**Background**

A contractor picks Brussels sprouts for growers from October to March, on wet clay. He needs a ride-on four-row harvester that cuts the stalks, strips and cleans the sprouts, and carries them to the headland. It must suit his own fields, crew and trailers.

**Goals**

- Four rows, 750 mm apart. Stalks stand up to 150 mm off the line and are 20 to 50 mm thick.
- A crew of four, one of whom also drives. Nobody can be spared for steering or sorting while picking.
- 3 t of sprouts an hour, with leaf and bad sprouts left in the field.
- An 8 t payload, at 650 kg/m³.
- Unloading within 5 minutes into trailers with 2.7 m sides, at least 1.2 m outside the machine's own side.

**Constraints**

- Empty mass: 20 t at most. Mean ground pressure, loaded and crewed: 60 kPa at most.
- At least 4 km/h between fields, and ramps of 20%, fully loaded.
- The picking gear must lift 400 mm clear of the ground for headlands and ramps.
- Height when stowed: 3.6 m at most, for the shed door.
- The crew sits under cover in rain and light frost. Surfaces that touch the crop must wash down and not rust.
- Safety to ISO 4254-1, with an emergency stop within reach of each work place.
- Six machines a year. This is a middle-priced product: the buyer sets it against wages, and expects to repair it himself in the season.

The maker is a small farm machinery builder. It cuts, forms, machines, welds and paints metal, and can buy castings, forgings, mouldings, gears, textiles, engines, hydraulics, pneumatics and controls from the usual trade suppliers.

# The design

## What 26 tonnes on wet clay asks for

I budget 18 t empty. With 8 t of crop and 400 kg of crew, the machine weighs 26.4 t, or 259 kN. That load, the tipping of the crop and the cab's overhang size the structure.

| Choice | Taken | Alternative, and why it loses |
|---|---|---|
| Ground contact | Two tracks, 700 mm wide, 3.68 m between wheels: 259/5.15 m² = 50 kPa | Four 800 mm tyres with 500 mm of contact: 259/1.6 m² = 162 kPa |
| Unloading | Side-tipping bunker with two folding belts | Tipping straight over the edge: the crop leaves level with the machine's side, not 1.2 m outside it |
| Raising the cab | Straight up two masts | A rear hinge: every height correction would tilt saws, webs and crew |
| Stripping | Six sprung knives round the stalk | A fixed 55 mm ring: it stands 17.5 mm off a 20 mm stalk |
| Power to the tools | Hydraulic motors | 24 V electric: 106 kW would draw 4,400 A |

The engine sits behind the bunker and balances the cab in front. The cab stands 180 mm left of the tracks' middle, toward the standing crop. The bunker tips right, over picked ground.

## Four saws steered by foot

The picker's hands are busy with the stalk, so a foot steers the saw. Each arm swings ±12°. At the throat's inner end, 910 mm out, that gives 910 × sin 12° = ±189 mm. Two neighbours swung toward each other keep about 30 mm between their guide fingers; at 13° they would touch.

The throat is 68 mm wide and ends inside the 300 mm saw's rim. A skid carries each arm, so each saw follows its own ground.

An arm that follows the stalks also shows where the row lies. A distance sensor over the third arm reads its angle for steering the tracks. This needs no extra feeler and no fifth person.

## Stripping stalks of any thickness

The stalk goes butt first through rubber-fingered leaf rollers, a hollow rotor with a 75 mm bore, toothed pull rollers and a chopper. The knives open from 15 to 68 mm and the pull rollers from 15 to 60 mm, so the pull rollers set the limit. At 500 rpm and 0.5 m/s of feed, a blade passes every 10 mm of stalk.

## Sorting without a sorter's hands

A sieve web lifts the crop under a suction cone that takes the leaf. It then lays the sprouts on a web running at 1 m/s, where they have about a second to settle before the camera. At 3 t/h and 15 g each, 56 sprouts a second share 0.29 m² of web, or 52 cm² each.

A sound sprout falls 238 mm to the splitter's level in 0.22 s. Its centre passes 220 mm beyond the drum's axis, and so 65 mm beyond the edge. Air jets knock the bad ones down short of it.

## Lifting the cab on two masts

Cab, tools and crew weigh an estimated 4.4 t, or 43 kN, centred 1.7 m ahead of the masts. For jolts on rough ground I allow 110 kN. Each mast then bears 110 × 1.7/2 = 94 kNm. A 180 mm tube with a 30 mm wall (Z = 460 cm³) sees 203 MPa; a 15 mm wall would see 315 MPa, too near S355's yield. Fatigue at the masts' welds isn't shown, and must be worked out. Two 80 mm cylinders give 211 kN at 210 bar.

Mast seats and guide sleeves are bored after welding. The guide bushes have 2 mm of play for what the masts still lean.

## Tipping eight tonnes over a trailer

The bunker holds 12.7 m³ level with its left rim. The centre of 8 t of crop lies 1.83 m inside the pivot and 1.45 m below it. For bunker and belts I take 2.5 t, 1.5 m inside and 1.0 m below. Two 110 mm cylinders at 210 bar push with 399 kN.

| Tip angle | Needed | Available |
|---|---|---|
| 0° | 180 kNm | 332 kNm |
| 40°, the highest load | 227 kNm | 345 kNm |
| 80°, the least margin in proportion, if nothing has slid out | 168 kNm | 232 kNm |
| 108°, if nothing has slid out | 76 kNm | 119 kNm |

Even then the crop's centre is 0.89 m right of the middle, inside the track's outer edge at 1.4 m.

## One kit of drives

Thirty-three tool motors come in two kinds, with one flange and shaft. Six narrow conveyors share one drum, tail roller and bearing; the drum's tube is also the core of the leaf rollers and choppers.

| Drive | Needs | Has |
|---|---|---|
| Track, turning on the spot loaded (friction 0.6, rolling 0.15) | 87 kN × 0.26 m = 23 kNm | 25 kNm peak |
| Saw | 15 Nm | 55 Nm |
| Head rotor, belt 2:1 | 40 Nm | 110 Nm from the motor; the belt, with 700 N in each strand, slips before 106 Nm |
| Leaf roller | 20 Nm | 55 Nm |
| Pull roller | 100 Nm | 300 Nm |
| Chopper | 50 Nm | 55 Nm |
| Leaf fan | 35 Nm | 55 Nm |
| Narrow conveyor | 200 Nm | 300 Nm |
| Unloading drum, geared 32:20 | 400 Nm | 480 Nm |
| Belt frame, raised from flat | 1.6 kNm | 2 × 14.7 kN × 0.18 m = 5.3 kNm |

Engine, pumps, final drives, track groups, cylinders, camera and controls are bought.

## Six a year: no tooling

| Family | Material | Process and what it asks |
|---|---|---|
| Chassis, stand, masts | S355 | Sawn tube and laser-cut plate, welded; bearing seats keep stock for boring |
| Bunker | Stainless 304 sheet, 2 to 6 mm; stainless 2205 for loaded beams and plates that the crop touches; S355 ribs outside | Laser-cut, walls folded, welded; 309L wire where stainless meets plain steel |
| Narrow conveyors' sides, picking units' frames | Stainless 304 | Flat blanks and simple folds |
| Knife blades | Stainless 420 | Laser-cut, hardened, ground; screwed on |
| Saws, chopper blades | Wear steel 450 HB | Laser-cut, edges ground |
| Lower pull rollers | Stainless 304 | Turned; flutes hobbed at module 4, like the unloading gears |
| Unloading gears | C45 | Hobbed, induction-hardened |
| Pivot and guide bushes | Phosphor bronze | Turned, pressed in |
| Cab and hood covers | Fabric | Laser-cut, sewn, screwed to tubes |
| Track skirts | PP | Laser-cut; slots let them grow and shrink |

## Hoses that cross moving joints

Hoses for the cab lie on the belly plate, pass under the mast box and hang in a slack loop for the 500 mm lift. The bunker's bundles loop beside its pivots. Oil lines that run along the engine keep to its cold side, away from the exhaust.

## Building and mending it

The chassis is welded, then gets tracks, engine and tanks. The cab is built complete on the bench: conveyors from the far end of the crop's way, then picking units, saws and most covers. It is lowered onto the masts and pinned. The bunker comes last, with its belts.

Tool motors and most flange bearings bolt into tapped walls from outside. Doors and engine hood open by hand.

## Check against the brief

| Target | Verdict |
|---|---|
| 750 mm rows, stalks 150 mm off line | Reach met: ±189 mm. That leaves 39 mm for the machine's own steering error, to be tested |
| Stalks 20 to 50 mm | They pass: 15 to 60 mm; chopping the thickest, and feeding them with their sprouts on through a 120 mm mouth, to be tested |
| Four crew, no separate steering | Four seats; self-steering to be tested |
| 3 t/h, clean crop | Web has room; sorting, and 750 kg/h from each picker, to be tested |
| 8 t payload | Tipping force met; filling not shown, as 12.3 m³ is needed and the estimate passes by 1%. With its drums at 2.45 m the spreader would lay an estimated 12.2; at 2.47 m it lays 12.2 + 3.4 × 2.9 × 0.02 = 12.4, and its belt still runs 49 mm below the beam that anchors the fold cylinders. With so little to spare, the heaps must be worked out from the crop's measured slope, and filling is to be tested |
| Trailer sides 2.7 m, 1.2 m out | Met: 3.0 m clear, 1.5 m out |
| Unload in 5 minutes | About 2 by belt speed and tip time; sliding of wet crop to be tested |
| 20 t empty | 18 t estimated; to be weighed |
| 60 kPa | 50 kPa at that estimate |
| 4 km/h | Met: 5.0 km/h |
| 20% ramp, loaded | Met: needs 91 kN, has 154 kN |
| Lift 400 mm | Met on level ground: 500 mm, or 450 mm with the tracks 50 mm in the ground. Missed at the foot of a 20% ramp, which rises 0.6 m under the skids, some 3 m ahead of the front wheels: the arms need a catch that holds them up at 30°, and then pass it with some 0.1 m to spare |
| 3.6 m stowed | Met: 3.23 m |
| Cover in rain and frost | Roof, side covers and heater fitted; to be tested |
| Washable, rust-free crop surfaces | Missed at the spreader's motor and drum bearing: their housings are painted cast iron and lie in the crop as the bunker tips, so they must get stainless covers. Missed too in the picking units: the leaf rollers' zinc-plated tubes, bare for 48 mm at each end, and the zinc-plated bearing housings behind the knife discs must be stainless. Met elsewhere on the sprouts' way: the bunker's sheets, the main elevator's sides and the stripping rotors are stainless 304, as paint and zinc wear off under the crop and plain steel then rusts. Beams, cheeks and belt frames' sides are stainless 2205, as 304 yields at 210 MPa, well below S355. Both raise the price |
| Stops within reach | Met: at each head, 280 mm beside the seat's middle, in the sorter room and on the deck, with a cord across the cab |
| ISO 4254-1 | Missed at the heads, at the saws and on the roofs; a guard for the saws' 68 mm throats, which admit a hand, is still to be worked out |
| Middle price | Not costed; parts and hours must be priced before release |

The worst weakness is the hand-fed mouth: a 140 mm opening with the knives some 290 mm behind the cone's rim. A stop button above it doesn't guard a hand. Each mouth must get a closed feed tunnel, with slow belts that yield to a hand; ISO 13857 asks for 850 mm from an opening of 120 mm at most to the leaf rollers, whose fingers now turn 90 mm behind the rim. The tunnel would take the pickers' room, so seats, saws and the cab's front must move 850 − 90 = 760 mm forward, and masts and balance must be recalculated for that. The model below still lacks this, the saws' guards, the roofs' rails with their lock, the arms' catch, the cab's height gauge, the picking units' stainless tubes and housings and the covers for the spreader's motor and bearing, and no machine may leave the works before the tunnels, the saws' guards and the roofs' rails are on it.

The roofs also lack guard rails. They must get folding ones, as a 1 m rail on a 2.7 m roof stands 3.7 m high, too tall for the shed. The unloading belts fold down over the bunker's roof, so bunker and belts must be locked while its rails stand.

Also open:

- The machine is 3.67 m wide and travels as a wide load; the buyer has yet to say whether his roads allow that.
- Picking takes an estimated 126 of the engine's 129 kW, and the feed tunnels' belts come on top. With all four rows cutting at once it takes 650 Nm, and the engine, which has 560 at 2200 rpm, would slow to some 1,900, and the sorter web with it: a stronger one must be chosen.
- The choppers have little torque to spare, as have the tracks when turning on the spot; if measured loads exceed the estimates, they need larger motors.
- If the tracks sink 50 mm and the driver doesn't raise the cab to match, the arms tilt on their skids and the cut rises from 95 to about 155 mm. The cab needs a height gauge against that.

design.py (build123d, millimetres) builds the pieces and their assembly, and ends with product, the parts list, where each made piece names the folder of its shop programs. Part 1 of 8:

FILE: design.py
"""Four-row Brussels sprout harvester on crawler tracks, with camera sorter and side-tipping bunker.

x runs forward, y to the left, z up. The origin is on the ground, midway between the tracks, under the bunker's middle.
Each section gives its sizes, then its pieces; the section "Putting it together" places them in the order of assembly.
"""
import functools
import math
from collections import defaultdict
from contextlib import contextmanager

from build123d import *


# ======================================================================== Materials, stock and ways of building
S235, S355, C45 = "mild steel S235", "structural steel S355", "steel C45"
INOX, BLADE_STEEL, ALU, BRONZE = "stainless steel 304", "stainless steel 420", "aluminium 5052-H32", "phosphor bronze"
WEAR_STEEL, PIN_STEEL = "wear steel 450 HB", "alloy steel 42CrMo4"
DUPLEX = "stainless steel 2205"  # stronger than S355, for loaded pieces that the crop touches
CLOTH = "fabric"
GREEN, WHITE, GREY, BLACK, YELLOW = "#1c9a22 paint", "#eceeee paint", "#7d807c paint", "black paint", "#e8c020 paint"
TARP, BLUE, BRIGHT, ZINC, TREAD = "#eef0f0 plastic", "#0f3f96 plastic", "stainless steel", "zinc steel", "#a3a2a4 paint"
FORE, AFT, LEFT, RIGHT, UP, DOWN = Vector(1, 0, 0), Vector(-1, 0, 0), Vector(0, 1, 0), Vector(0, -1, 0), Vector(0, 0, 1), Vector(0, 0, -1)
FOOT = (Align.CENTER, Align.CENTER, Align.MIN)
CLOTH_T, SPUN_T = 1, 1.5
BEND_RADIUS = 1.5  # inside, in thicknesses
TUBE_CORNER = 1.5  # outside, in walls
SLOT_PLAY = 0.5
CLEARANCE_HOLE = {4: 4.5, 5: 5.5, 6: 6.6, 8: 9, 10: 11, 12: 13.5, 16: 17.5, 20: 22}
WIDE_HOLE = 7  # for M5 screws that stand over a metre apart
PITCH = {4: 0.7, 5: 0.8, 6: 1, 8: 1.25, 10: 1.5, 12: 1.75, 16: 2, 20: 2.5}
HEXAGON = {4: (7, 2.8, 3.2), 5: (8, 3.5, 4.7), 6: (10, 4, 5.2), 8: (13, 5.3, 6.8), 10: (16, 6.4, 8.4), 12: (18, 7.5, 10.8), 16: (24, 10, 14.8), 20: (30, 12.5, 18)}  # flats, head, nut
LOCK_NUT = {8: 9.2, 10: 11.4, 12: 14.4}  # height with the nylon ring
BOLT_LENGTHS, SCREW_LENGTHS = {8: (16, 30, 60), 10: (25,), 12: (25, 110), 16: (45, 60)}, (10, 16)  # those that the shop keeps

PIECES = {}  # name: its entry in the product
HOLES = defaultdict(list)  # name: the hole series that its fasteners ask for, each (mouth, direction, diameter, depth, kind)


def sin(degrees):
    return math.sin(math.radians(degrees))


def cos(degrees):
    return math.cos(math.radians(degrees))


def tan(degrees):
    return math.tan(math.radians(degrees))


def at(origin, z=UP, x=None):
    """A place with its z along z, and its x along x (forward, or else left, if none is given)."""
    z = Vector(z).normalized()
    x = Vector(x if x is not None else FORE if abs(z.X) < 0.9 else LEFT)
    return Location(Plane(Vector(origin), x - z * x.dot(z), z))


def point(place, *local):
    return (place * Pos(*local)).position


def heading(place, local):
    return point(place, Vector(local)) - place.position


def along(start, toward, up=UP):
    """The place of a bar that starts here and runs toward that side, with its z as near to up as can be."""
    toward = Vector(toward).normalized()
    return at(start, up - toward * up.dot(toward), toward)


def run(start, end, first=None, last=None, up=UP):
    """A bar from start to end, cut to lie against faces with the normals first and last: its place, and its length and cuts."""
    start, end = Vector(start), Vector(end)
    place = along(start, end - start, up)
    lean = lambda n: 0 if n is None else -math.degrees(math.atan(n.dot(heading(place, UP)) / n.dot(heading(place, FORE))))
    return place, ((end - start).length, lean(first), lean(last))


def across(x, y=0, z=0):
    """The place of a plate that is drawn in y and z; its thickness runs forward from x."""
    return at((x, y, z), FORE, LEFT)


def lengthwise(y, t, side=1, x=0, z=0):
    """The place of a plate that is drawn in x and z; its thickness t runs from y toward that side."""
    return at((x, y + t * (side > 0), z), RIGHT, FORE)


def piece(entry):
    """Lists a piece under its function's name. Its last feature is the series of holes for its fasteners."""
    def listed(build):
        folder = build.__name__.removeprefix("make_")
        name = folder[0].upper() + folder[1:].replace("_", " ")
        PIECES[name] = entry if "bought" in entry else {"folder": folder, **entry}

        @functools.cache
        @functools.wraps(build)
        def make():
            blank = build()
            if not HOLES[name]:
                return blank
            drills = [Solid.make_cylinder(d / 2, depth, Plane(mouth, z_dir=direction)) for mouth, direction, d, depth, _ in HOLES[name]]
            drills += [Solid.make_cone(d / 2, 0, 0.3 * d, Plane(mouth, z_dir=direction).offset(depth)) for mouth, direction, d, depth, kind in HOLES[name] if kind == "blind ream"]
            with BuildPart() as part:
                add(blank)
                add(drills, mode=Mode.SUBTRACT)
            return part.part
        make.kind = name
        return make
    return listed


def made(material, finish, **more):
    return piece({"material": material, "finish": finish, **more})


def bought(name, kg, finish, material="steel", **more):
    return piece({"bought": name, "grams": round(kg * 1000), "finish": finish, "material": material, **more})


def rectangle(x0, y0, x1, y1, r=0):
    return [(x0, y0, r), (x1, y0, r), (x1, y1, r), (x0, y1, r)]


def louvres(x0, y0, x1, y1, count, slant=0):
    """A grille: so many slots along x, one above another."""
    pitch = (y1 - y0) / count
    return [[(x0, y), (x1, y + slant), (x1, y + slant + 0.6 * pitch), (x0, y + 0.6 * pitch)] for y in (y0 + k * pitch for k in range(count))]


def arc_slot(radius, start, end, width):
    """A sketch: a slot round the origin between two angles."""
    with BuildSketch(mode=Mode.PRIVATE) as sketch:
        SlotArc(Edge.make_circle(radius, start_angle=start, end_angle=end), width)
    return sketch.sketch


def stop_slot(radius, start, end, pin):
    """A sketch: a slot in which that pin runs with play at its sides, and which it meets at the two angles."""
    short = math.degrees(SLOT_PLAY / 2 / radius)
    return arc_slot(radius, start + short, end - short, pin + SLOT_PLAY)


def outline(shape):
    """A sketch: a circle (x, y, diameter), or a list of corners (x, y) or (x, y, radius)."""
    if isinstance(shape, Sketch):
        return shape
    with BuildSketch(mode=Mode.PRIVATE) as sketch:
        if isinstance(shape, tuple):
            with Locations(shape[:2]):
                Circle(shape[2] / 2)
        else:
            corners = [c[:2] for c in shape]
            area = sum(a[0] * b[1] - a[1] * b[0] for a, b in zip(corners, corners[1:] + corners[:1]))
            Polygon(*(corners if area > 0 else corners[::-1]), align=None)
            for r in {c[2] for c in shape if len(c) > 2} - {0}:
                fillet([v for v in sketch.vertices() if any(c[2:] == (r,) and math.dist(c[:2], (v.X, v.Y)) < 1e-6 for c in shape)], r)
    return sketch.sketch


def plate(t, shape, *cutouts):
    """A flat piece from z = 0 to t."""
    rim, openings = outline(shape), [outline(c) for c in cutouts]
    with BuildPart() as part:
        with BuildSketch():
            add(rim)
            if openings:
                add(openings, mode=Mode.SUBTRACT)
        extrude(amount=t)
    return part.part


TREAD_RISE, TREAD_MARGIN = 5, 65


def tread_grid(length, width, pitch):
    """The first lug's middle, the number of lugs along x and y, and the length and width of a lug's top."""
    counts = [int((size - 2 * TREAD_MARGIN) // pitch) + 1 for size in (length, width)]
    return [(size - (n - 1) * pitch) / 2 for size, n in zip((length, width), counts)], counts, (round(0.7 * pitch), round(pitch / 6))


def chequered(t, length, width, pitch):
    """Tread plate with a corner at the origin: embossed lugs that lie at 45 degrees, left and right in turn."""
    (x, y), (columns, rows), top = tread_grid(length, width, pitch)
    spots = [Pos(x + i * pitch, y + k * pitch) * Rot(0, 0, 45 * (-1) ** (i + k)) for i in range(columns) for k in range(rows)]
    with BuildPart() as lug:
        with BuildSketch():
            SlotOverall(top[0] + 2 * TREAD_RISE, top[1] + 2 * TREAD_RISE)
        extrude(amount=TREAD_RISE, taper=45)
    with BuildPart() as part:
        Box(length, width, t, align=Align.MIN)
        add([Pos(0, 0, t) * spot * lug.part for spot in spots], clean=False)
        add([spot * lug.part for spot in spots], clean=False, mode=Mode.SUBTRACT)
    return part.part


def bar(section, length, start=0, end=0):
    """A length of stock along x from 0: ("box", w, h, wall), ("rect", w, h), ("tube", d, wall) or ("round", d); w lies along y.
    start, end: how far each cut leans toward +x as z rises, in degrees."""
    kind, *size = section
    over = 2 * max(size) if start or end else 0
    with BuildPart() as part:
        with BuildSketch(Plane.YZ.offset(-over)):
            if kind == "box":
                w, h, wall = size
                RectangleRounded(w, h, TUBE_CORNER * wall)
                RectangleRounded(w - 2 * wall, h - 2 * wall, (TUBE_CORNER - 1) * wall, mode=Mode.SUBTRACT)
            elif kind == "rect":
                Rectangle(*size)
            else:
                Circle(size[0] / 2)
                if kind == "tube":
                    Circle(size[0] / 2 - size[1], mode=Mode.SUBTRACT)
        extrude(amount=length + 2 * over)
        if over:
            split(bisect_by=Plane((0, 0, 0), z_dir=(cos(start), 0, -sin(start))), keep=Keep.TOP)
            split(bisect_by=Plane((length, 0, 0), z_dir=(cos(end), 0, -sin(end))), keep=Keep.BOTTOM)
    return part.part


def folded(t, corners, length, *cuts, radius=None):
    """Sheet folded along z, from z = 0 to length. corners follow one face; the metal lies to their left. cuts: solids taken out of it."""
    r = radius or BEND_RADIUS * t
    face = [Vector(*c) for c in corners]
    ways = [(b - a).normalized() for a, b in zip(face, face[1:])]
    lefts = [UP.cross(w) for w in ways]
    back = [p + (a + b) * (t / (1 + a.dot(b))) for p, a, b in zip(face, lefts[:1] + lefts, lefts + lefts[-1:])]
    turns = [a.cross(b).Z > 0 for a, b in zip(ways, ways[1:])]
    ends = lambda line, sign: [(p.X, p.Y, radius) for p, radius in zip(line, [0, *(r + t * (left == sign) for left in turns), 0])]
    section = outline(ends(face, True) + ends(back, False)[::-1])
    with BuildPart() as part:
        extrude(section, amount=length, dir=UP)
        if cuts:
            add(list(cuts), mode=Mode.SUBTRACT)
    return part.part


def turned(*profile):
    """A body of revolution about z through the corners (radius, z)."""
    section = Plane.XZ * outline(list(profile))
    with BuildPart() as part:
        revolve(section, Axis.Z)
    return part.part


def ring(outer, inner, length, edge=0.5):
    """A sleeve from z = 0, with its edges broken."""
    a, b = inner / 2, outer / 2
    return turned((a + edge, 0), (b - edge, 0), (b, edge), (b, length - edge), (b - edge, length), (a + edge, length), (a, length - edge), (a, edge))


def spun(hole, base, rim, height):
    """A funnel on a flat ring that lies on z = 0: the hole's diameter, then inside radii at the ring and at the rim."""
    slope = math.degrees(math.atan2(height, rim - base))
    return turned((hole / 2, 0), (base + SPUN_T * tan(slope / 2), 0, 5 + SPUN_T), (rim + SPUN_T * sin(slope), SPUN_T + height - SPUN_T * cos(slope)), (rim, SPUN_T + height), (base, SPUN_T, 5), (hole / 2, SPUN_T))


def bent(section, path, radius):
    """Tube or rod bent through the corners of path."""
    with BuildPart() as part:
        with BuildLine() as line:
            FilletPolyline(*path, radius=radius)
        with BuildSketch(Plane(path[0], z_dir=Vector(path[1]) - Vector(path[0]))):
            Circle(section[1] / 2)
            if section[0] == "tube":
                Circle(section[1] / 2 - section[2], mode=Mode.SUBTRACT)
        sweep(path=line.wire())
    return part.part


def block(x0, x1, y0, y1, z0, z1, mode=Mode.ADD):
    """In a part that is being built: a box between these faces."""
    with Locations(((x0 + x1) / 2, (y0 + y1) / 2, (z0 + z1) / 2)):
        Box(abs(x1 - x0), abs(y1 - y0), abs(z1 - z0), mode=mode)


def boss(origin, direction, d, length, mode=Mode.ADD):
    """In a part that is being built: a cylinder from origin along direction."""
    with Locations(at(origin, direction)):
        Cylinder(d / 2, length, align=FOOT, mode=mode)


def band(d1, d2, centres, t, width):
    """An endless belt round a wheel of d1 at the origin and one of d2 at x = centres, centred on z = 0."""
    lean = math.degrees(math.asin((d1 - d2) / 2 / centres))
    with BuildPart() as part:
        with BuildSketch():
            for grow, mode in ((t, Mode.ADD), (0, Mode.SUBTRACT)):
                a, b = d1 / 2 + grow, d2 / 2 + grow
                with BuildLine():
                    first = ThreePointArc((a * sin(lean), a * cos(lean)), (-a, 0), (a * sin(lean), -a * cos(lean)))
                    second = ThreePointArc((centres + b * sin(lean), -b * cos(lean)), (centres + b, 0), (centres + b * sin(lean), b * cos(lean)))
                    Line(first @ 1, second @ 0)
                    Line(second @ 1, first @ 0)
                make_face(mode=mode)
        extrude(amount=width / 2, both=True)
    return part.part


def gear_outline(module, teeth, backlash):
    """Involute teeth of 20 degrees, one of them on +x."""
    pitch = module * teeth / 2
    base, tip, root = pitch * cos(20), pitch + module, pitch - 1.25 * module
    involute = lambda r: math.tan(math.acos(min(base / r, 1))) - math.acos(min(base / r, 1))
    half = lambda r: math.degrees((math.pi * module / 2 - backlash) / (2 * pitch) + involute(pitch) - involute(r))
    polar = lambda r, angle: (r * cos(angle), r * sin(angle))
    low, step = max(base, root), 360 / teeth
    with BuildSketch(mode=Mode.PRIVATE) as sketch:
        with BuildLine():
            for middle in (k * step for k in range(teeth)):
                for side in (-1, 1):
                    ThreePointArc(*(polar(r, middle + side * half(r)) for r in (low, (2 * low + tip) / 3, tip)))
                    if low > root:
                        Line(polar(root, middle + side * half(low)), polar(low, middle + side * half(low)))
                ThreePointArc(*(polar(tip, middle + k * half(tip)) for k in (-1, 0, 1)))
                ThreePointArc(polar(root, middle + half(low)), polar(root, middle + step / 2), polar(root, middle + step - half(low)))
        make_face()
        if low - root > module / 2:
            fillet([v for v in sketch.vertices() if abs(math.hypot(v.X, v.Y) - root) < 0.01], 0.45 * module)
    return sketch.sketch


# ======================================================================== Standard parts and units
def standard(name, code, build):
    build.__name__ = "make_" + name.replace(" ", "_")
    return piece({"bought": code})(build)


@functools.cache
def hex_bolt(d, length):
    def build():
        with BuildPart() as part:
            with BuildSketch():
                RegularPolygon(HEXAGON[d][0] / 2, 6, major_radius=False)
            extrude(amount=HEXAGON[d][1])
            boss((0, 0, 0), DOWN, d, length)
        return part.part
    return standard(f"Bolt M{d}x{length}", f"ISO4017 M{d}x{length}", build)


@functools.cache
def lock_nut(d):
    flats, _, height = HEXAGON[d]

    def build():
        with BuildPart() as part:
            with BuildSketch():
                RegularPolygon(flats / 2, 6, major_radius=False)
            extrude(amount=height)
            with Locations((0, 0, height)):
                Cone(0.47 * flats, 0.4 * flats, LOCK_NUT[d] - height, align=FOOT)
            boss((0, 0, 0), UP, d, LOCK_NUT[d], Mode.SUBTRACT)
        return part.part
    return standard(f"Lock nut M{d}", f"ISO7040 M{d}", build)


@functools.cache
def tapped_dowel(length):
    def build():
        return turned((0, 0), (4, 0), (4, length), (0, length))
    build.__name__ = f"make_tapped_dowel_8x{length}"
    return piece({"bought": f"dowel pin 8 x {length} with an M5 thread in its end, ISO 8733, stainless", "finish": BRIGHT, "material": INOX})(build)


@functools.cache
def set_screw(d, length):
    return standard(f"Set screw M{d}x{length}", f"ISO4026 M{d}x{length}", lambda: turned((0, 0), (d / 2, 0), (d / 2, -length), (0, -length)))


@functools.cache
def cover_screw(length):
    return standard(f"Screw M5x{length}", f"ISO7380 M5x{length}", lambda: turned((0, 2.75), (1.9, 2.75), (4.3, 1.1), (4.75, 0.4), (4.75, 0), (2.5, 0), (2.5, -length), (0, -length)))


def male_thread(d, length):
    return [{"male": True, "d": d, "pitch": PITCH[d], "from": [0, 0, 0], "to": [0, 0, -length]}]


@bought("button head screw M5 x 8 with a captive washer of 20, stainless", 0.006, BRIGHT, INOX, threads=male_thread(5, 8))
def make_washer_screw():
    return turned((0, 4.25), (1.9, 4.25), (4.3, 2.6), (4.75, 1.5), (10, 1.5), (10, 0), (2.5, 0), (2.5, -8), (0, -8))


@bought("straight grease nipple with a cone head and an M6 x 1 thread", 0.003, ZINC, threads=male_thread(6, 5.5))
def make_grease_nipple():
    stem = turned((1.25, -5.5), (2.4, -5.5), (3, -4.9), (3, 3), (2.45, 4.4), (2.45, 5.8), (3.25, 6.8), (3.25, 7.9), (1.6, 10.5), (0, 10.5), (0, 3), (1.25, 3))
    with BuildPart() as part:
        with BuildSketch():
            RegularPolygon(3.5, 6, major_radius=False)
            Circle(1.25, mode=Mode.SUBTRACT)
        extrude(amount=3)
        add(stem)
    return part.part


SHOULDER_SCREW = {10: (8, 13, 16, 7), 16: (12, 18, 24, 10), 20: (16, 22, 30, 14)}  # ISO 7379: thread, its length, head, its height
SHOULDER_PLAY = 0.25


@functools.cache
def shoulder_screw(d, length):
    """The end of its shoulder lies on z = 0."""
    thread, tail, head, height = SHOULDER_SCREW[d]
    r, top = d / 2 - 0.02, length + SHOULDER_PLAY

    def build():
        return turned((0, -tail), (thread / 2, -tail), (thread / 2, 0), (r, 0), (r, top), (head / 2, top), (head / 2, top + height), (0, top + height))
    build.__name__ = f"make_shoulder_screw_{d}x{length}"
    return piece({"bought": f"shoulder screw {d} x {length}, M{thread}, ISO 7379, 12.9, zinc flake", "finish": ZINC, "material": "steel", "threads": male_thread(thread, tail)})(build)


# Motors with the SAE A two-bolt flange, for M10. The flange's face is z = 0, the shaft points to +z, the bolts lie on x.
MOTOR_PILOT, MOTOR_BOLTS, MOTOR_FLANGE, MOTOR_BODY, MOTOR_LENGTH = 82.55, 106.4, 14, 82, 140
MOTOR_SHAFT, MOTOR_SHAFT_LENGTH, MOTOR_PIN, MOTOR_PIN_AT = 25, 52, 8, 34
MOTOR_HOLE = (0, 0, 83)
ORBITAL = "hydraulic orbital motor 160 cm3 for series use, with case drain and cross-line relief at 130 bar, SAE A flange, 25 mm cross-drilled shaft, 300 Nm"
GEAR_MOTOR = "hydraulic gear motor 19 cm3 for series use, with case drain, cross-line relief and outrigger bearing, SAE A flange, 25 mm cross-drilled shaft, 55 Nm at 210 bar, 3000 rpm"


def motor_case(square):
    flange = plate(MOTOR_FLANGE, [(-82, 0, 14), (0, -54, 44), (82, 0, 14), (0, 54, 44)])
    with BuildPart() as part:
        add(Pos(0, 0, -MOTOR_FLANGE) * flange)
        boss((0, 0, 0), UP, MOTOR_PILOT, 5)
        boss((0, 0, 0), DOWN, MOTOR_BODY, MOTOR_LENGTH - 20 * square)
        if square:
            block(-38, 38, -48, 48, -45, -105)  # gear housing
        else:
            boss((0, 0, -85), DOWN, MOTOR_BODY + 6, 30)  # gerotor ring
            block(-28, 28, 0, 50, -28, -75)  # port block
        boss((0, 0, 5), DOWN, 35.1, 55, Mode.SUBTRACT)
        boss((0, 0, -30), DOWN, 50.2, 20, Mode.SUBTRACT)
    return part.part


def motor_shaft():
    blank = turned((0, -49.9), (25, -49.9), (25, -30.1), (17.5, -30.1), (17.5, 6), (MOTOR_SHAFT / 2, 6), (MOTOR_SHAFT / 2, MOTOR_SHAFT_LENGTH - 1), (MOTOR_SHAFT / 2 - 1, MOTOR_SHAFT_LENGTH), (0, MOTOR_SHAFT_LENGTH))
    with BuildPart() as part:
        add(blank)
        boss((-MOTOR_SHAFT, 0, MOTOR_PIN_AT), FORE, MOTOR_PIN, 2 * MOTOR_SHAFT, Mode.SUBTRACT)
    return part.part


@bought(ORBITAL, 5.4, BLACK, "cast iron")
def make_orbital_motor_case():
    return motor_case(False)


@bought(ORBITAL, 0.8, "bright steel")
def make_orbital_motor_shaft():
    return motor_shaft()


@bought(GEAR_MOTOR, 4.2, "#8a8580 paint", "cast iron")
def make_gear_motor_case():
    return motor_case(True)


@bought(GEAR_MOTOR, 0.8, "bright steel")
def make_gear_motor_shaft():
    return motor_shaft()


SLOW, FAST = (make_orbital_motor_case, make_orbital_motor_shaft), (make_gear_motor_case, make_gear_motor_shaft)

# Flange bearing with the mounting of FYTB 30: its back is z = 0, the bolts lie on x.
BEARING_BORE, BEARING_BOLTS, BEARING_FLANGE, BEARING_COLLAR, GRUB_AT = 30, 116.5, 13, 39.7, 35.6
BEARING_STUB = BEARING_BORE - 0.02  # the ring slides on, and its grub screw locks it
FLANGE_BEARING = "two-bolt flange bearing, 30 bore, sealed, locked by a grub screw, for M10 bolts 116.5 apart"


@bought(FLANGE_BEARING, 0.74, GREY, "cast iron")
def make_flange_bearing_housing():
    flange = plate(BEARING_FLANGE, [(-85, 0, 13), (0, -48, 41.5), (85, 0, 13), (0, 48, 41.5)])
    with BuildPart() as part:
        add(flange)
        with Locations((0, 0, BEARING_FLANGE)):
            Cone(38, 36.8, 31 - BEARING_FLANGE, align=FOOT)
        boss((0, 0, 0), UP, 39.8, 31, Mode.SUBTRACT)
        boss((0, 0, 12), UP, 48.1, 12, Mode.SUBTRACT)
    return part.part


@bought(FLANGE_BEARING, 0.14, "bright steel")
def make_flange_bearing_ring():
    r = BEARING_COLLAR / 2
    return turned((BEARING_BORE / 2, 2), (r, 2), (r, 12.05), (24, 12.05), (24, 23.95), (r, 23.95), (r, 40.2), (BEARING_BORE / 2, 40.2))


EYE_NECK = 1.7  # from a cylinder's pin to its tube, in pin diameters


def ram_eye(x, pin, width, toward):
    """In a part that is being built: a cylinder's eye, with its pin along y."""
    boss((x, -width / 2, 0), LEFT, 2 * pin, width)
    block(x, x + toward * EYE_NECK * pin, -width / 2, width / 2, -0.6 * pin, 0.6 * pin)
    boss((x, -width / 2, 0), LEFT, pin + 0.1, width, Mode.SUBTRACT)


def ram_barrel(bore, rod, stroke, closed, pin, width, tube):
    """A cylinder's barrel: its pin at the origin, the rod leaving toward +x, the ports on +z."""
    neck = EYE_NECK * pin
    gland = min(closed - neck - 10, neck + stroke + 2.4 * bore)
    with BuildPart() as part:
        boss((neck, 0, 0), FORE, tube, gland - neck)
        boss((gland - bore / 2, 0, 0), FORE, tube + 4, bore / 2)
        for x in (neck + bore / 2, gland - bore):
            boss((x, 0, 0), UP, min(tube / 2, 30), tube / 2 + 14)
        boss((neck + bore / 2, 0, 0), FORE, bore, stroke + bore, Mode.SUBTRACT)
        boss((neck + bore, 0, 0), FORE, rod + 0.1, gland, Mode.SUBTRACT)
        ram_eye(0, pin, width, 1)
    return part.part


def ram_rod(bore, rod, stroke, closed, pin, width, tube):
    """Its piston and rod, as they lie in the closed cylinder."""
    piston = EYE_NECK * pin + bore / 2
    with BuildPart() as part:
        boss((piston, 0, 0), FORE, bore - 0.1, bore)
        boss((piston, 0, 0), FORE, rod, closed - piston - EYE_NECK * pin + 1)
        ram_eye(closed, pin, width, -1)
    return part.part


PIN_HEAD, PIN_KEEPER = 8, 12  # the head's thickness; from the pin's side to the bolt that keeps it in


def flanged_pin(d, grip):
    """Its head lies on z = 0."""
    r, head, tip = d / 2 - 0.05, d / 2 + PIN_KEEPER + 10, -grip - 4
    return turned((0, PIN_HEAD), (head - 1, PIN_HEAD), (head, PIN_HEAD - 1), (head, 0), (r, 0), (r, tip + 3), (r - 3, tip), (0, tip))


@functools.cache
def spring_pin(d, length):
    return standard(f"Spring pin {d}x{length}", f"spring pin ISO8752 {d} x {length}, spring steel", lambda: ring(d, 0.6 * d, length, 0.3))


# Conveyor kit, shared by all narrow belts and by the picking units. A drum's axis is z, and it starts at the inner face of the motor's plate.
KIT_WIDTH, KIT_PLATE, DRUM_D, BELT_T, STUB_LENGTH = 300, 10, 76, 3, 52
HUB_BORE_DEPTH, KIT_TUBE, KIT_PLUG = 48, ("tube", 70, 5), 20


def drum_blank(hub_d):
    bore, r, end = MOTOR_SHAFT / 2, hub_d / 2, KIT_WIDTH - 2
    stub, tip = BEARING_STUB / 2, KIT_WIDTH + STUB_LENGTH
    return [(0, HUB_BORE_DEPTH), (bore, HUB_BORE_DEPTH), (bore, 2), (r - 1, 2), (r, 3)], [(r, end - 1), (r - 1, end), (stub, end), (stub, tip - 1), (stub - 1, tip), (0, tip)]


@made(S235, ZINC)
def make_drive_drum():
    """A tube, welded to a hub at the motor's end and to a stub at the other. It is also the core of the leaf rollers and the choppers."""
    return bar(KIT_TUBE, KIT_WIDTH - 4)


@made(S355, ZINC)
def make_drive_drum_stub():
    d, start = KIT_TUBE[1] - 2 * KIT_TUBE[2] - 0.3, KIT_WIDTH - 2 - KIT_PLUG
    return turned((0, start), (d / 2 - 1, start), (d / 2, start + 1), *drum_blank(d)[1])


@bought("drum lagging 3 mm, food-grade rubber sleeve 70 x 296 with a diamond pattern, cold-bonded", 0.25, "black rubber", "rubber")
def make_drive_drum_lagging():
    return ring(DRUM_D, KIT_TUBE[1], KIT_WIDTH - 4)


def roller_axle(length, d=25, end=10):
    return turned((0, 0), (d / 2, 0), (d / 2, end), (d / 2 + 4, end), (d / 2 + 4, length - end), (d / 2, length - end), (d / 2, length), (0, length))


def roller_shell(length, outer, d=25, end=10):
    """A tube between two bearing heads, which lie against the axle's shoulders."""
    r, bore, wall, face, back = outer / 2, d / 2 + 0.05, outer / 2 - 4, end - 8, end - 0.1
    return turned((bore, face), (r, face), (r, length - face), (bore, length - face), (bore, length - back), (wall, length - back), (wall, back), (bore, back))


TAIL_ROLLER = "conveyor roller 76 x 300 with sealed bearings, fixed axle tapped M12"


@bought(TAIL_ROLLER, 1.5, "bright steel")
def make_tail_roller_axle():
    return roller_axle(KIT_WIDTH)


@bought(TAIL_ROLLER, 2.5, ZINC)
def make_tail_roller_shell():
    return roller_shell(KIT_WIDTH, DRUM_D)


CAM_D, CAM_THROW, CAM_T, CAM_PIN = 64, 12, 2, 8
CAM_PIN_AT = math.sqrt(((CAM_D + CAM_PIN) / 2) ** 2 - CAM_THROW ** 2)


@made(INOX, BRIGHT)
def make_belt_cam():
    """An eccentric under the tail axle's bolt. A pin spanner turns it against a pin in the side plate, to tension and track the belt."""
    return plate(CAM_T, (0, CAM_THROW, CAM_D), (0, 0, 12.4), (0, CAM_THROW + 20, 9))


@bought("LED work lamp 24 V 30 W with bracket", 0.7, BLACK, "aluminium")
def make_work_lamp():
    """It stands on z = 0 and shines toward +x."""
    head = plate(40, rectangle(-52, -50, 52, 50, 22))
    with BuildPart() as part:
        block(-30, 12, -18, 18, 0, 4)
        block(12, 16, -18, 18, 0, 50)
        add(at((12, 0, 85), (cos(20), 0, -sin(20)), LEFT) * head)
    return part.part


# ======================================================================== Tracks and chassis
TRACK_Y, SHOE_WIDTH, TRACK_LINKS, LINK_PITCH = 1055, 700, 56, 160
SPROCKET_X, WHEELBASE, WHEEL_Z = -1620, 3680, 335
RAIL_R, BUSH_R, SHOE_R, SHOE_T = 235, 255, 294, 22  # from a wheel's axis: the links' running face, their pins, the shoes
RAIL_INNER, RAIL_OUTER, BUSH_D = 32, 68, 44
ROLLER_R, ROLLER_FOOT, ROLLER_BOLTS, TENSIONER_BOLTS = 70, 90, (48, 102), (60, 47)
LOWER_ROLLERS, UPPER_ROLLERS = [-1130 + 450 * k for k in range(7)], (-350, 750)
TRACK_BEAM, TRACK_BEAM_X = ("box", 300, 150, 16), (-1300, 1680)
CROSS_BEAM, CROSS_BEAM_X = ("box", 200, 200, 12), (-900, -125, 550, 1250)
MAIN_BEAM, MAIN_BEAM_X, MAIN_BEAM_Y, DECK_Z = ("box", 100, 200, 16), (-3700, 1925), 450, 710
BOLSTER, BOLSTER_X, BOLSTER_Y = ("box", 160, 120, 20), 1840, (-1290, 1250)  # its overhang carries the whole bunker as it tips
BOLSTER_TOP = DECK_Z + BOLSTER[2]
HEAVY_PLATE, BELLY_T, BELLY_X = 20, 5, (-1850, 1450)
HUB_CIRCLE, HUB_BOLTS, HUB_FLANGE = 150, 12, 30
DRIVE_BOX = (CROSS_BEAM_X[0] - CROSS_BEAM[1] / 2 - SPROCKET_X, 210, 150)  # from the hub to the first cross beam, half its height, its depth
TRACK_INSIDE = TRACK_Y - TRACK_BEAM[1] / 2
FINAL_DRIVE = "track final drive: two-speed piston motor 75/45 cm3, planetary gearbox 60:1, spring-applied brake, face seals, 25 kNm"
IDLER = "track idler 470 with sealed bearings, in a sliding yoke"
TENSIONER = "track tensioner: recoil spring set to 90 kN with 50 of travel, and a grease cylinder that sets the ram's length"
IDLER_X, IDLER_FACE, RECOIL = SPROCKET_X + WHEELBASE, TRACK_BEAM_X[1] + HEAVY_PLATE, 50
CROSSHEAD, CROSSHEAD_HALF, SLIDE_Y, SLIDE_HALF, SLIDE_LENGTH, SLIDE_PLAY = (-275, -245), 40, 130, 85, 435, 0.4  # the yoke's sizes are from the axle
RAM_REACH, RAM_SPIGOT = IDLER_X + CROSSHEAD[0] - IDLER_FACE, (40, 28)
TRACK_ROLLER = "sealed single-flange track roller 140, four bolts"


def track_stations(shift):
    """Round the track, a place at each pin (shift 0) or shoe (0.5), with y outward. The sprocket is at the origin, the idler on +x."""
    bend = TRACK_LINKS * LINK_PITCH / 2 - WHEELBASE
    for k in range(TRACK_LINKS):
        half, run = divmod((k + shift) * LINK_PITCH, WHEELBASE + bend)
        place = Pos(min(run, WHEELBASE), 0) * Rot(0, 0, -180 * max(run - WHEELBASE, 0) / bend)
        yield Pos(WHEELBASE, 0) * Rot(0, 0, 180) * place if half else place


@bought("track chain, 56 links of 160 pitch, with 700 mm triple-grouser shoes", 1620, "#3b3129 paint")
def make_track_chain():
    # The links of each side are drawn as one rail
    rail = band(2 * RAIL_R, 2 * RAIL_R, WHEELBASE, SHOE_R - RAIL_R + 2, RAIL_OUTER - RAIL_INNER)
    top, half = SHOE_R + SHOE_T, LINK_PITCH / 2 - 4
    grousers = [corner for x, tip in ((55, WHEEL_Z - 6), (0, WHEEL_Z - 0.04), (-55, WHEEL_Z - 6)) for corner in ((x + 11, top), (x + 5, tip), (x - 5, tip), (x - 11, top))]
    shoe = Pos(0, 0, -SHOE_WIDTH / 2) * plate(SHOE_WIDTH, [(-half, SHOE_R), (half, SHOE_R), (half, top), *grousers, (-half, top)])
    bush = Solid.make_cylinder(BUSH_D / 2, 2 * RAIL_INNER + 2, Plane((0, BUSH_R + 5, -RAIL_INNER - 1)))
    with BuildPart() as part:
        add([*(Pos(0, 0, side * (RAIL_INNER + RAIL_OUTER) / 2) * rail for side in (-1, 1)),
             *(place * bush for place in track_stations(0)), *(place * shoe for place in track_stations(0.5))])
    return part.part


@bought("track sprocket, 10 teeth for 160 pitch, hardened", 48, BLACK)
def make_sprocket():
    with BuildPart() as part:
        with BuildSketch():
            Circle(BUSH_R + 30)
            Circle(125.2, mode=Mode.SUBTRACT)
            with PolarLocations(BUSH_R + 5, 10, start_angle=90):
                Circle(BUSH_D / 2 + 0.1, mode=Mode.SUBTRACT)
                with Locations((25, 0)):
                    Circle(40, mode=Mode.SUBTRACT)
        extrude(amount=HEAVY_PLATE, both=True)
    return part.part


@bought(FINAL_DRIVE, 105, BLACK, "cast iron")
def make_final_drive_case():
    """z points outboard from the track's middle."""
    face = -TRACK_BEAM[1] / 2
    blank = turned((0, face - 230), (80, face - 230), (100, face - 200), (100, face - 60), (119.8, face - 60), (119.8, face), (175, face), (175, face + HUB_FLANGE), (110, face + HUB_FLANGE), (110, -60), (70, -60), (70, 40), (90, 40), (90, 80), (0, 80))
    with BuildPart() as part:
        add(blank)
        block(-60, 60, -50, 50, face - 290, face - 230)  # valve block
    return part.part


@bought(FINAL_DRIVE, 85, BLACK, "cast iron")
def make_final_drive_hub():
    back = -HEAVY_PLATE - HUB_FLANGE
    return turned((0, 80.1), (90.1, 80.1), (90.1, 39.9), (70.1, 39.9), (70.1, -59.9), (125, -59.9), (125, back), (175, back), (175, -HEAVY_PLATE), (125, -HEAVY_PLATE), (125, 170), (110, 190), (0, 190))


@bought(IDLER, 38, BLACK)
def make_idler_yoke():
    """The wheel's axle lies along z at the origin."""
    width, height, jaw = SLIDE_Y - SLIDE_PLAY, CROSSHEAD_HALF, SLIDE_HALF + SLIDE_PLAY
    with BuildPart() as part:
        block(*CROSSHEAD, -height, height, -width, width)
        for side in (-1, 1):
            block(CROSSHEAD[1], 60, -height, height, side * 72, side * 110)
            block(-140, 60, -jaw - 20, jaw + 20, side * 110, side * (SLIDE_Y + HEAVY_PLATE))
            block(-140, 60, -jaw, jaw, side * width, side * (SLIDE_Y + HEAVY_PLATE), Mode.SUBTRACT)
        boss((0, 0, -72), UP, 60, 144)
        boss((CROSSHEAD[0], 0, 0), FORE, RAM_SPIGOT[0] + 0.1, CROSSHEAD[1] - CROSSHEAD[0], Mode.SUBTRACT)
    return part.part


@bought(TENSIONER, 26, BLACK)
def make_tensioner_case():
    """Its flange lies on z = 0; the spring's tube reaches back into the track beam."""
    with BuildPart() as part:
        block(-82, 82, -78, 78, 0, HEAVY_PLATE)
        boss((0, 0, 0), DOWN, 112, 520)
        boss((0, 0, -10), UP, 60.1, HEAVY_PLATE + 10, Mode.SUBTRACT)
        boss((0, 0, -10), DOWN, 90.2, 30 + RECOIL, Mode.SUBTRACT)
    return part.part


@bought(TENSIONER, 4, "chrome")
def make_tensioner_ram():
    r, length = RAM_SPIGOT[0] / 2, RAM_SPIGOT[1]
    rod = turned((0, -40), (45, -40), (45, -10), (30, -10), (30, RAM_REACH), (r, RAM_REACH), (r, RAM_REACH + length), (0, RAM_REACH + length))
    with BuildPart() as part:
        add(rod)
        boss((0, 0, RAM_REACH - 8), LEFT, 10, 44)  # grease valve
    return part.part


@bought(IDLER, 70, BLACK)
def make_idler_wheel():
    half = [(30.05, 71.5), (60, 71.5), (70, 25), (RAIL_R - 30, 25), (RAIL_R - 25, RAIL_OUTER), (RAIL_R, RAIL_OUTER), (RAIL_R, 28), (RAIL_R + 2, 26)]
    return turned(*half, *((r, -z) for r, z in half[::-1]))


@bought(TRACK_ROLLER, 7.1, BLACK)
def make_track_roller_axle():
    """The axle lies along z; its two collars stand on y = ROLLER_FOOT."""
    with BuildPart() as part:
        boss((0, 0, -120), UP, 50, 240)
        for side in (-1, 1):
            block(-30, 30, -30, ROLLER_FOOT, side * 86.5, side * 120)
            block(-66, 66, ROLLER_FOOT - 25, ROLLER_FOOT, side * 86.5, side * 120)
    return part.part


@bought(TRACK_ROLLER, 15, BLACK)
def make_track_roller_shell():
    half = [(25.05, 86), (ROLLER_R + 14, 86), (ROLLER_R + 14, 76), (ROLLER_R, 72)]
    return turned(*half, *((r, -z) for r, z in half[::-1]))


@made(S355, GREEN)
def make_track_beam():
    return bar(TRACK_BEAM, TRACK_BEAM_X[1] - TRACK_BEAM_X[0])


@made(S355, GREEN)
def make_idler_plate():
    return plate(HEAVY_PLATE, rectangle(-160, -90, 160, 90, 10), (0, 0, 116))


@made(S355, GREEN)
def make_idler_slide():
    """The jaws on one side of the yoke run on its edges."""
    return plate(HEAVY_PLATE, [(0, -SLIDE_HALF), (SLIDE_LENGTH, -SLIDE_HALF, 10), (SLIDE_LENGTH, SLIDE_HALF, 10), (0, SLIDE_HALF)])


@made(S355, GREEN)
def make_drive_plate():
    length, half, _ = DRIVE_BOX
    return plate(HEAVY_PLATE, [(-half, -half, 200), (length, -half), (length, half), (-half, half, 200)], (0, 0, 240))


@made(S355, GREEN)
def make_drive_flange():
    """Two flanges and two ribs box the drive plate against the track's pull, which acts beside it."""
    length, _, depth = DRIVE_BOX
    return plate(HEAVY_PLATE, [(0, 0), (length, 0), (length, depth), (200, depth, 60), (0, 70, 20)])


@made(S355, GREEN)
def make_drive_rib():
    _, half, depth = DRIVE_BOX
    return plate(HEAVY_PLATE, rectangle(0, HEAVY_PLATE - half, depth, half - HEAVY_PLATE), (depth / 2, 0, 70))


CROSS_BEAM_Z, TRACK_BEAM_TOP = DECK_Z - MAIN_BEAM[2] - CROSS_BEAM[2] / 2, WHEEL_Z + TRACK_BEAM[2] / 2
GUSSET, GUSSET_T = (275, 145), 15
CROSS_CAP_Z = (TRACK_BEAM_TOP - 135, TRACK_BEAM_TOP + GUSSET[1])


@made(S355, GREEN)
def make_cross_beam():
    return bar(CROSS_BEAM, 2 * (TRACK_INSIDE - HEAVY_PLATE))


@made(S355, GREEN)
def make_cross_beam_cap():
    """It takes the cross beam's whole end, and hands its load to the track beam's side and to two gussets on top."""
    return plate(HEAVY_PLATE, rectangle(-CROSS_BEAM[1] / 2, CROSS_CAP_Z[0], CROSS_BEAM[1] / 2, CROSS_CAP_Z[1]))


@made(S355, GREEN)
def make_gusset():
    """For the ends of the cross beams and of the bunker's tip beam, and for the foot of the upper deck's brace."""
    length, height = GUSSET
    return plate(GUSSET_T, [(0, 0), (length, 0), (length, 15), (30, height), (0, height)])


@made(S355, GREEN)
def make_main_beam():
    return bar(MAIN_BEAM, MAIN_BEAM_X[1] - MAIN_BEAM_X[0])


@made(S355, GREEN)
def make_main_tie():
    return bar(MAIN_BEAM, 2 * MAIN_BEAM_Y - MAIN_BEAM[1])


@made(S355, GREEN)
def make_belly_plate():
    """It stiffens the frame and carries the hoses; water drains through the holes."""
    half = MAIN_BEAM_Y - MAIN_BEAM[1] / 2
    return plate(BELLY_T, rectangle(BELLY_X[0], -half, BELLY_X[1], half), *((x, 0, 120) for x in (-1250, -500, 200, 900)))


@made(S355, GREEN)
def make_bolster():
    return bar(BOLSTER, BOLSTER_Y[1] - BOLSTER_Y[0])


# The stand that carries the bunker's pivots leans outward; so do the bunker's right wall and the right locker.
PIVOT_Y, PIVOT_Z, LEAN = -1700, 2975, 14
STAND_DOWN, STAND_OUT = Vector(0, sin(LEAN), -cos(LEAN)), Vector(0, -cos(LEAN), -sin(LEAN))
POST, POST_HEAD = ("box", 100, 180, 16), 130
EAR_BOLTS = [(down, out) for down in (170, 280, 390) for out in (-40, 40)]  # they draw the outer ear flat on its post before it is welded
POST_LENGTH = (PIVOT_Z - BOLSTER_TOP) / cos(LEAN) - POST_HEAD
BRACE, BRACE_DOWN, RAIL_DOWN = ("box", 40, 80, 6), (535, 2070), 700
STAND_SPAN = 2 * BOLSTER_X - POST[1]
BRACE_SLOPE = math.degrees(math.atan2(BRACE_DOWN[1] - BRACE_DOWN[0], STAND_SPAN))
# The two bosses are set to a length gauge, welded, and then bored in line; so are the two ends of the bunker's pivot tube.
EAR_T, PIVOT_PIN, PIVOT_BUSH, PIVOT_BOSS, PIVOT_PLAY, BORING_STOCK = 12, 80, 92, 125, 0.3, 6
BOSS_LENGTH = POST[1] + 2 * EAR_T + 20


def stand(x, down, out):
    """A point measured from the bunker's pivot, down the stand and outward from it."""
    return Vector(x, PIVOT_Y, PIVOT_Z) + STAND_DOWN * down + STAND_OUT * out


def stand_y(z, out):
    return PIVOT_Y + (PIVOT_Z - z) * tan(LEAN) - out / cos(LEAN)


@made(S355, GREEN)
def make_stand_post():
    return bar(POST, POST_LENGTH, end=-LEAN)


@made(S355, GREEN)
def make_stand_ear():
    return plate(EAR_T, [(-90, -90, 88), (300, -90), (480, -60, 20), (480, 60, 20), (300, 90), (-90, 90, 88)], (0, 0, PIVOT_BOSS + 0.4))


def rough_sleeve(outer, bore, length):
    """A sleeve from z = 0 with stock in its bore, which is bored after welding; 1 mm of each chamfer is left then."""
    rough, mouth, r = (bore - BORING_STOCK) / 2, bore / 2 + 1, outer / 2
    return turned((mouth, 0), (r - 1, 0), (r, 1), (r, length - 1), (r - 1, length), (mouth, length), (rough, length - mouth + rough), (rough, mouth - rough))


@made(S355, GREEN)
def make_pivot_boss():
    return rough_sleeve(PIVOT_BOSS, PIVOT_BUSH, BOSS_LENGTH)


@made(BRONZE, "bronze")
def make_pivot_bush():
    return ring(PIVOT_BUSH + 0.095, PIVOT_PIN + PIVOT_PLAY, BOSS_LENGTH, 1)


@made(S355, GREEN)
def make_stand_brace():
    return bar(BRACE, STAND_SPAN / cos(BRACE_SLOPE), BRACE_SLOPE, BRACE_SLOPE)


@made(S355, GREEN)
def make_stand_rail():
    return bar(BRACE, STAND_SPAN)


# Skirts hang outside the tracks on arms from the track beams.
SKIRT_Y, SKIRT_X, SKIRT_Z, SKIRT_T, SKIRT_CHAMFER = 1464, (-1830, 2230), (295, 700), 6, 80
SKIRT_STRAPS, STRAP_LENGTH, STRAP_SCREWS = (-1100, 350, 1915, 2120), 370, (-65, -335)
WEAR_STRIP_Z, WEAR_STRIP_T, WEAR_STRIP_NOSE = (205, 320), 4, (2330, 170)
SKIRT_FIXED, SKIRT_TRAVEL = SKIRT_STRAPS[1], 9  # the strap that locates a skirt, and how far it slides each way at its other screws
SKIRT_ARMS, SKIRT_TAIL_SCREWS, SKIRT_FRAME = (-1100, 350, 1600), (-1780, -1440), ("box", 40, 40, 5)  # a post at the tail would bar the final drive's way


@made(S235, GREY)
def make_skirt_rail():
    return bar(SKIRT_FRAME, SKIRT_X[1] - SKIRT_CHAMFER - SKIRT_X[0])


@made("PP", "#dfe5ea plastic")
def make_skirt():
    """Slots let it grow and shrink with the weather; the screws in them are set only snug."""
    (tail, nose), (low, top), corner = SKIRT_X, SKIRT_Z, SKIRT_CHAMFER
    with BuildSketch(mode=Mode.PRIVATE) as slots:
        with Locations(*((x, top + z) for x in SKIRT_STRAPS if x != SKIRT_FIXED for z in STRAP_SCREWS)):
            SlotCenterToCenter(2 * SKIRT_TRAVEL, WIDE_HOLE)
        with Locations(*((x, top - SKIRT_FRAME[2] / 2) for x in SKIRT_TAIL_SCREWS)):
            SlotCenterToCenter(2 * SKIRT_TRAVEL, CLEARANCE_HOLE[5])
    return plate(SKIRT_T, [(tail, low), (nose - corner, low), (nose, low + corner), (nose, top - corner), (nose - corner, top), (tail, top)], slots.sketch)


@made("PP", "#b8b09c plastic")
def make_skirt_wear_strip():
    """It is lap-welded along the skirt's foot. Its pointed nose lifts fallen leaves away from the track."""
    (tail, nose), (low, top), corner = SKIRT_X, WEAR_STRIP_Z, SKIRT_CHAMFER
    return plate(WEAR_STRIP_T, [(tail, top), (tail, SKIRT_Z[0]), (tail + 3 * corner, low, 200), (nose - 3 * corner, low, 200), (*WEAR_STRIP_NOSE, 4), (nose, top + corner), (nose - corner, top)])


@made(INOX, BRIGHT)
def make_clamp_strap():
    """It holds a skirt, or the sorter room's front cloth, to its post."""
    return plate(3, rectangle(-16, -STRAP_LENGTH, 16, 0, 4))


# The cab slides on two greased masts of cold-drawn tube; the cylinders stand on lugs. Cylinder sizes: bore, rod, stroke, closed length, pin, eye width, tube.
# Each mast passes through a box across the main beams' ends and is welded to both its plates.
# The welded box and the cab's welded guide sleeves are each bored in one setting, to the same centres within 0.1, and honed. The masts then lean 0.8 at most,
# a jig holds their tops while they are welded, and the bushes' play takes up the rest.
MAST_SEAT_PLAY, GUIDE_PLAY = 0.1, 2
MAST_X, MAST, MAST_TOP, MAST_BOX, MAST_WEB_Y = 2045, ("tube", 180, 30), 2300, (120, 580), 115  # the box's half length and half width
MAST_BOX_Z, MAST_HOSE_WAY = DECK_Z - MAIN_BEAM[2], (0, -70, 70)
MAST_FOOT_Z = MAST_BOX_Z - 12
LIFT_RAM, LIFT_Y, LIFT_BASE_Z = (80, 45, 500, 900, 50, 60, 92), 220, 780
TIP_RAM, TIP_BASE, TIP_LUG, TIP_RANGE = (110, 80, 1360, 1757, 50, 60, 125), (-760, 900), (-850, 2660), 108
LUG_PLAY = 0.3
LIFT_CYLINDER = "hydraulic cylinder 80/45 x 500 with load-holding valve, swivel eyes for 50 mm pins, 210 bar"
TIP_CYLINDER = "hydraulic cylinder 110/80 x 1360 with counterbalance valve, swivel eyes for 50 mm pins, 210 bar"


def foot_lug(t, pin, height, half, bored=True):
    """A lug that stands on y = -height, with its hole at the origin."""
    r = pin + 4
    return plate(t, [(-half, -height), (half, -height), (r, r, r - 6), (-r, r, r - 6)], *[(0, 0, pin + LUG_PLAY)] * bored)


RAM_GRIP = TIP_RAM[5] + 1 + 2 * HEAVY_PLATE  # lift and tip cylinders have the same eyes


@made(C45, ZINC)
def make_cylinder_pin():
    return flanged_pin(TIP_RAM[4], RAM_GRIP)


@made(S355, GREEN)
def make_mast_plate():
    length, width = MAST_BOX
    return plate(HEAVY_PLATE, rectangle(-length, -width, length, width), MAST_HOSE_WAY, *((0, s * MAIN_BEAM_Y, MAST[1] - BORING_STOCK) for s in (-1, 1)))

@made(S355, GREEN)
def make_mast_cross_web():
    return plate(HEAVY_PLATE, rectangle(-MAST_BOX[1], 0, MAST_BOX[1], MAIN_BEAM[2] - 2 * HEAVY_PLATE))


@made(S355, GREEN)
def make_mast_side_web():
    """Two more shut the cab's floor beams, and take the keels' whole ends."""
    half = MAST_BOX[0] - HEAVY_PLATE
    return plate(HEAVY_PLATE, rectangle(-half, 0, half, MAIN_BEAM[2] - 2 * HEAVY_PLATE))


@made(S355, "bright steel")
def make_mast():
    return bar(MAST, MAST_TOP - MAST_FOOT_Z)


@made(S355, GREEN)
def make_mast_cap():
    return plate(6, (0, 0, MAST[1] - 20))


@made(S355, GREEN)
def make_cylinder_foot_lug():
    return foot_lug(HEAVY_PLATE, TIP_RAM[4], TIP_BASE[1] - BOLSTER_TOP, 90)


@bought(LIFT_CYLINDER, 15, GREEN)
def make_lift_cylinder_barrel():
    return ram_barrel(*LIFT_RAM)


@bought(LIFT_CYLINDER, 13, "chrome")
def make_lift_cylinder_rod():
    return ram_rod(*LIFT_RAM)


@bought(TIP_CYLINDER, 47, GREEN)
def make_tip_cylinder_barrel():
    return ram_barrel(*TIP_RAM)


@bought(TIP_CYLINDER, 70, "chrome")
def make_tip_cylinder_rod():
    return ram_rod(*TIP_RAM)


@bought("rubber bump stop 100 x 55 on a steel plate, with an M16 x 20 stud", 0.7, "black rubber", "rubber", threads=male_thread(16, 20))
def make_rest_pad():
    return turned((0, -20), (8, -20), (8, 0), (50, 0), (50, 50), (45, 55), (0, 55))


BUNKER_SWITCH_X = 215  # between two ribs, 10 below the floor


@bought("inductive proximity switch 24 V, 40 x 40 block type, 20 mm range", 0.25, "#e0b010 plastic", "PBT")
def make_bunker_switch():
    with BuildPart() as part:
        block(-50, 20, -20, 20, 0, 8)
        block(-20, 20, -20, 20, 0, 105)
    return part.part


# ======================================================================== Engine deck
DECK_T, SHEET_T = 6, 3
DECK_TOP, UPPER_DECK_Z = DECK_Z + DECK_T, 1680
LOCKER_X, LOCKER_OUT, LOCKER_POST, HOOD_Y = (-2580, -1925), 60, ("box", 40, 40, 5), 400
LOCKER_LOW_Y, LOCKER_HIGH_Y = -stand_y(DECK_TOP, LOCKER_OUT), -stand_y(UPPER_DECK_Z, LOCKER_OUT)
UPPER_DECK_TOP = UPPER_DECK_Z + DECK_T
DECK_TAIL = (-3660, 720)
LOCKER_HOLE, DECK_SLOT = (500, 350, 130), (LOCKER_X[1] - 130, -560, LOCKER_X[1] - 30, 600)  # for hoses and looms
DECK_EDGE, DECK_EDGE_LENGTH = ("rect", 6, 110), 560
HOOD_TOP, HOOD_BOTTOM, HOOD_REAR = 1600, 620, (-3780, -3850)  # its rear face leans: x below, x above
TANK_X, TANK_WIDTH, TANK_HEIGHT, TANK_T, TANK_Y = (-2540, -2100), 890, 520, 5, (-560, 350)
CRANK_Z, ENGINE_X, ENGINE_FEET, ENGINE_FOOT_Y, BRACKET_Z = 950, (-3500, -2420), (-3350, -2650), 325, 610
ENGINE_FOOT_T, MOUNT_D, MOUNT_HEIGHT, MOUNT_NECK, MOUNT_BOLT, REBOUND_T = 20, 90, 28, 50, 12, 15
MOUNT_STACK = 2 * MOUNT_HEIGHT + HEAVY_PLATE
BELL_D, BELL_PILOT, BELL_CIRCLE, BELL_BOLTS, BELL_FLANGE = 451, 409.58, 428.62, 12, 10  # SAE 3 flywheel housing, for M10
CABINET_X, CABINET_Y, CABINET_HEIGHT = (-2340, -1980), (-1190, -600), 850
HANDRAIL, HANDRAIL_BEND, RAIL_TOP_Z, MID_RAIL_Z, SIDE_STEP_Z = ("tube", 27, 3), 60, 2900, 2450, 2090
RUNG, STILE = ("box", 30, 30, 2), ("box", 30, 50, 3)
LADDER_X, LADDER_Y, RUNG_PITCH = LOCKER_X[0] - 180, (-1060, -470), 230  # the rungs leave 150 for the toes
DECK_SLANT = run((LOCKER_X[0], -LOCKER_LOW_Y + 3, DECK_Z - 55), (DECK_TAIL[0], -DECK_TAIL[1] + 3, DECK_Z - 55))
SLANT_EDGE_LENGTH = DECK_SLANT[1][0] - 4
BAY_POST_X, BAY_BRACE_DROP, BAY_BRACE_LEAN = LOCKER_X[0] + SHEET_T + DECK_EDGE[1] + STILE[2] / 2, 60, 37  # the brace's head below the upper deck, and its lean


@made(S235, TREAD)
def make_deck_plate():
    return plate(DECK_T, [(LOCKER_X[1], HOOD_Y), (LOCKER_X[1], LOCKER_LOW_Y), (LOCKER_X[0], LOCKER_LOW_Y), DECK_TAIL, (DECK_TAIL[0], HOOD_Y)])


@made(S235, GREEN)
def make_deck_outrigger():
    return bar(("box", 60, 100, 8), LOCKER_LOW_Y - DECK_EDGE[1] - MAIN_BEAM_Y - MAIN_BEAM[1] / 2)


@made(S235, GREEN)
def make_deck_side_edge():
    return bar(DECK_EDGE, DECK_EDGE_LENGTH)


@made(S235, GREEN)
def make_deck_slant_edge():
    """Two more bear the upper deck over the engine's bay."""
    return bar(DECK_EDGE, SLANT_EDGE_LENGTH)


DECK_STEP, DECK_STEP_PATH = ("round", 22), [(0, 0, 0), (0, 0, -200), (340, 0, -200), (340, 0, 0)]


@made(S235, GREEN)
def make_deck_step():
    return bent(DECK_STEP, DECK_STEP_PATH, HANDRAIL_BEND)


@made(S355, GREEN)
def make_engine_bracket():
    return plate(HEAVY_PLATE, [(-70, 0), (70, 0), (55, 130, 15), (-55, 130, 15)], (0, HOOD_Y - ENGINE_FOOT_Y, MOUNT_NECK))


@made(S235, GREEN)
def make_locker_end():
    height = UPPER_DECK_Z - DECK_TOP
    return plate(SHEET_T, [(0, 0), (LOCKER_LOW_Y - HOOD_Y - 4, 0), (LOCKER_HIGH_Y - HOOD_Y - 4, height), (0, height)], LOCKER_HOLE,
                 *(slot for y in (90, 520) for slot in louvres(y, height - 160, y + 400, height - 25, 4)))


@made("rubber EPDM", "black rubber")
def make_grommet():
    return plate(3, (0, 0, LOCKER_HOLE[2] + 40), (0, 0, LOCKER_HOLE[2] - 14))
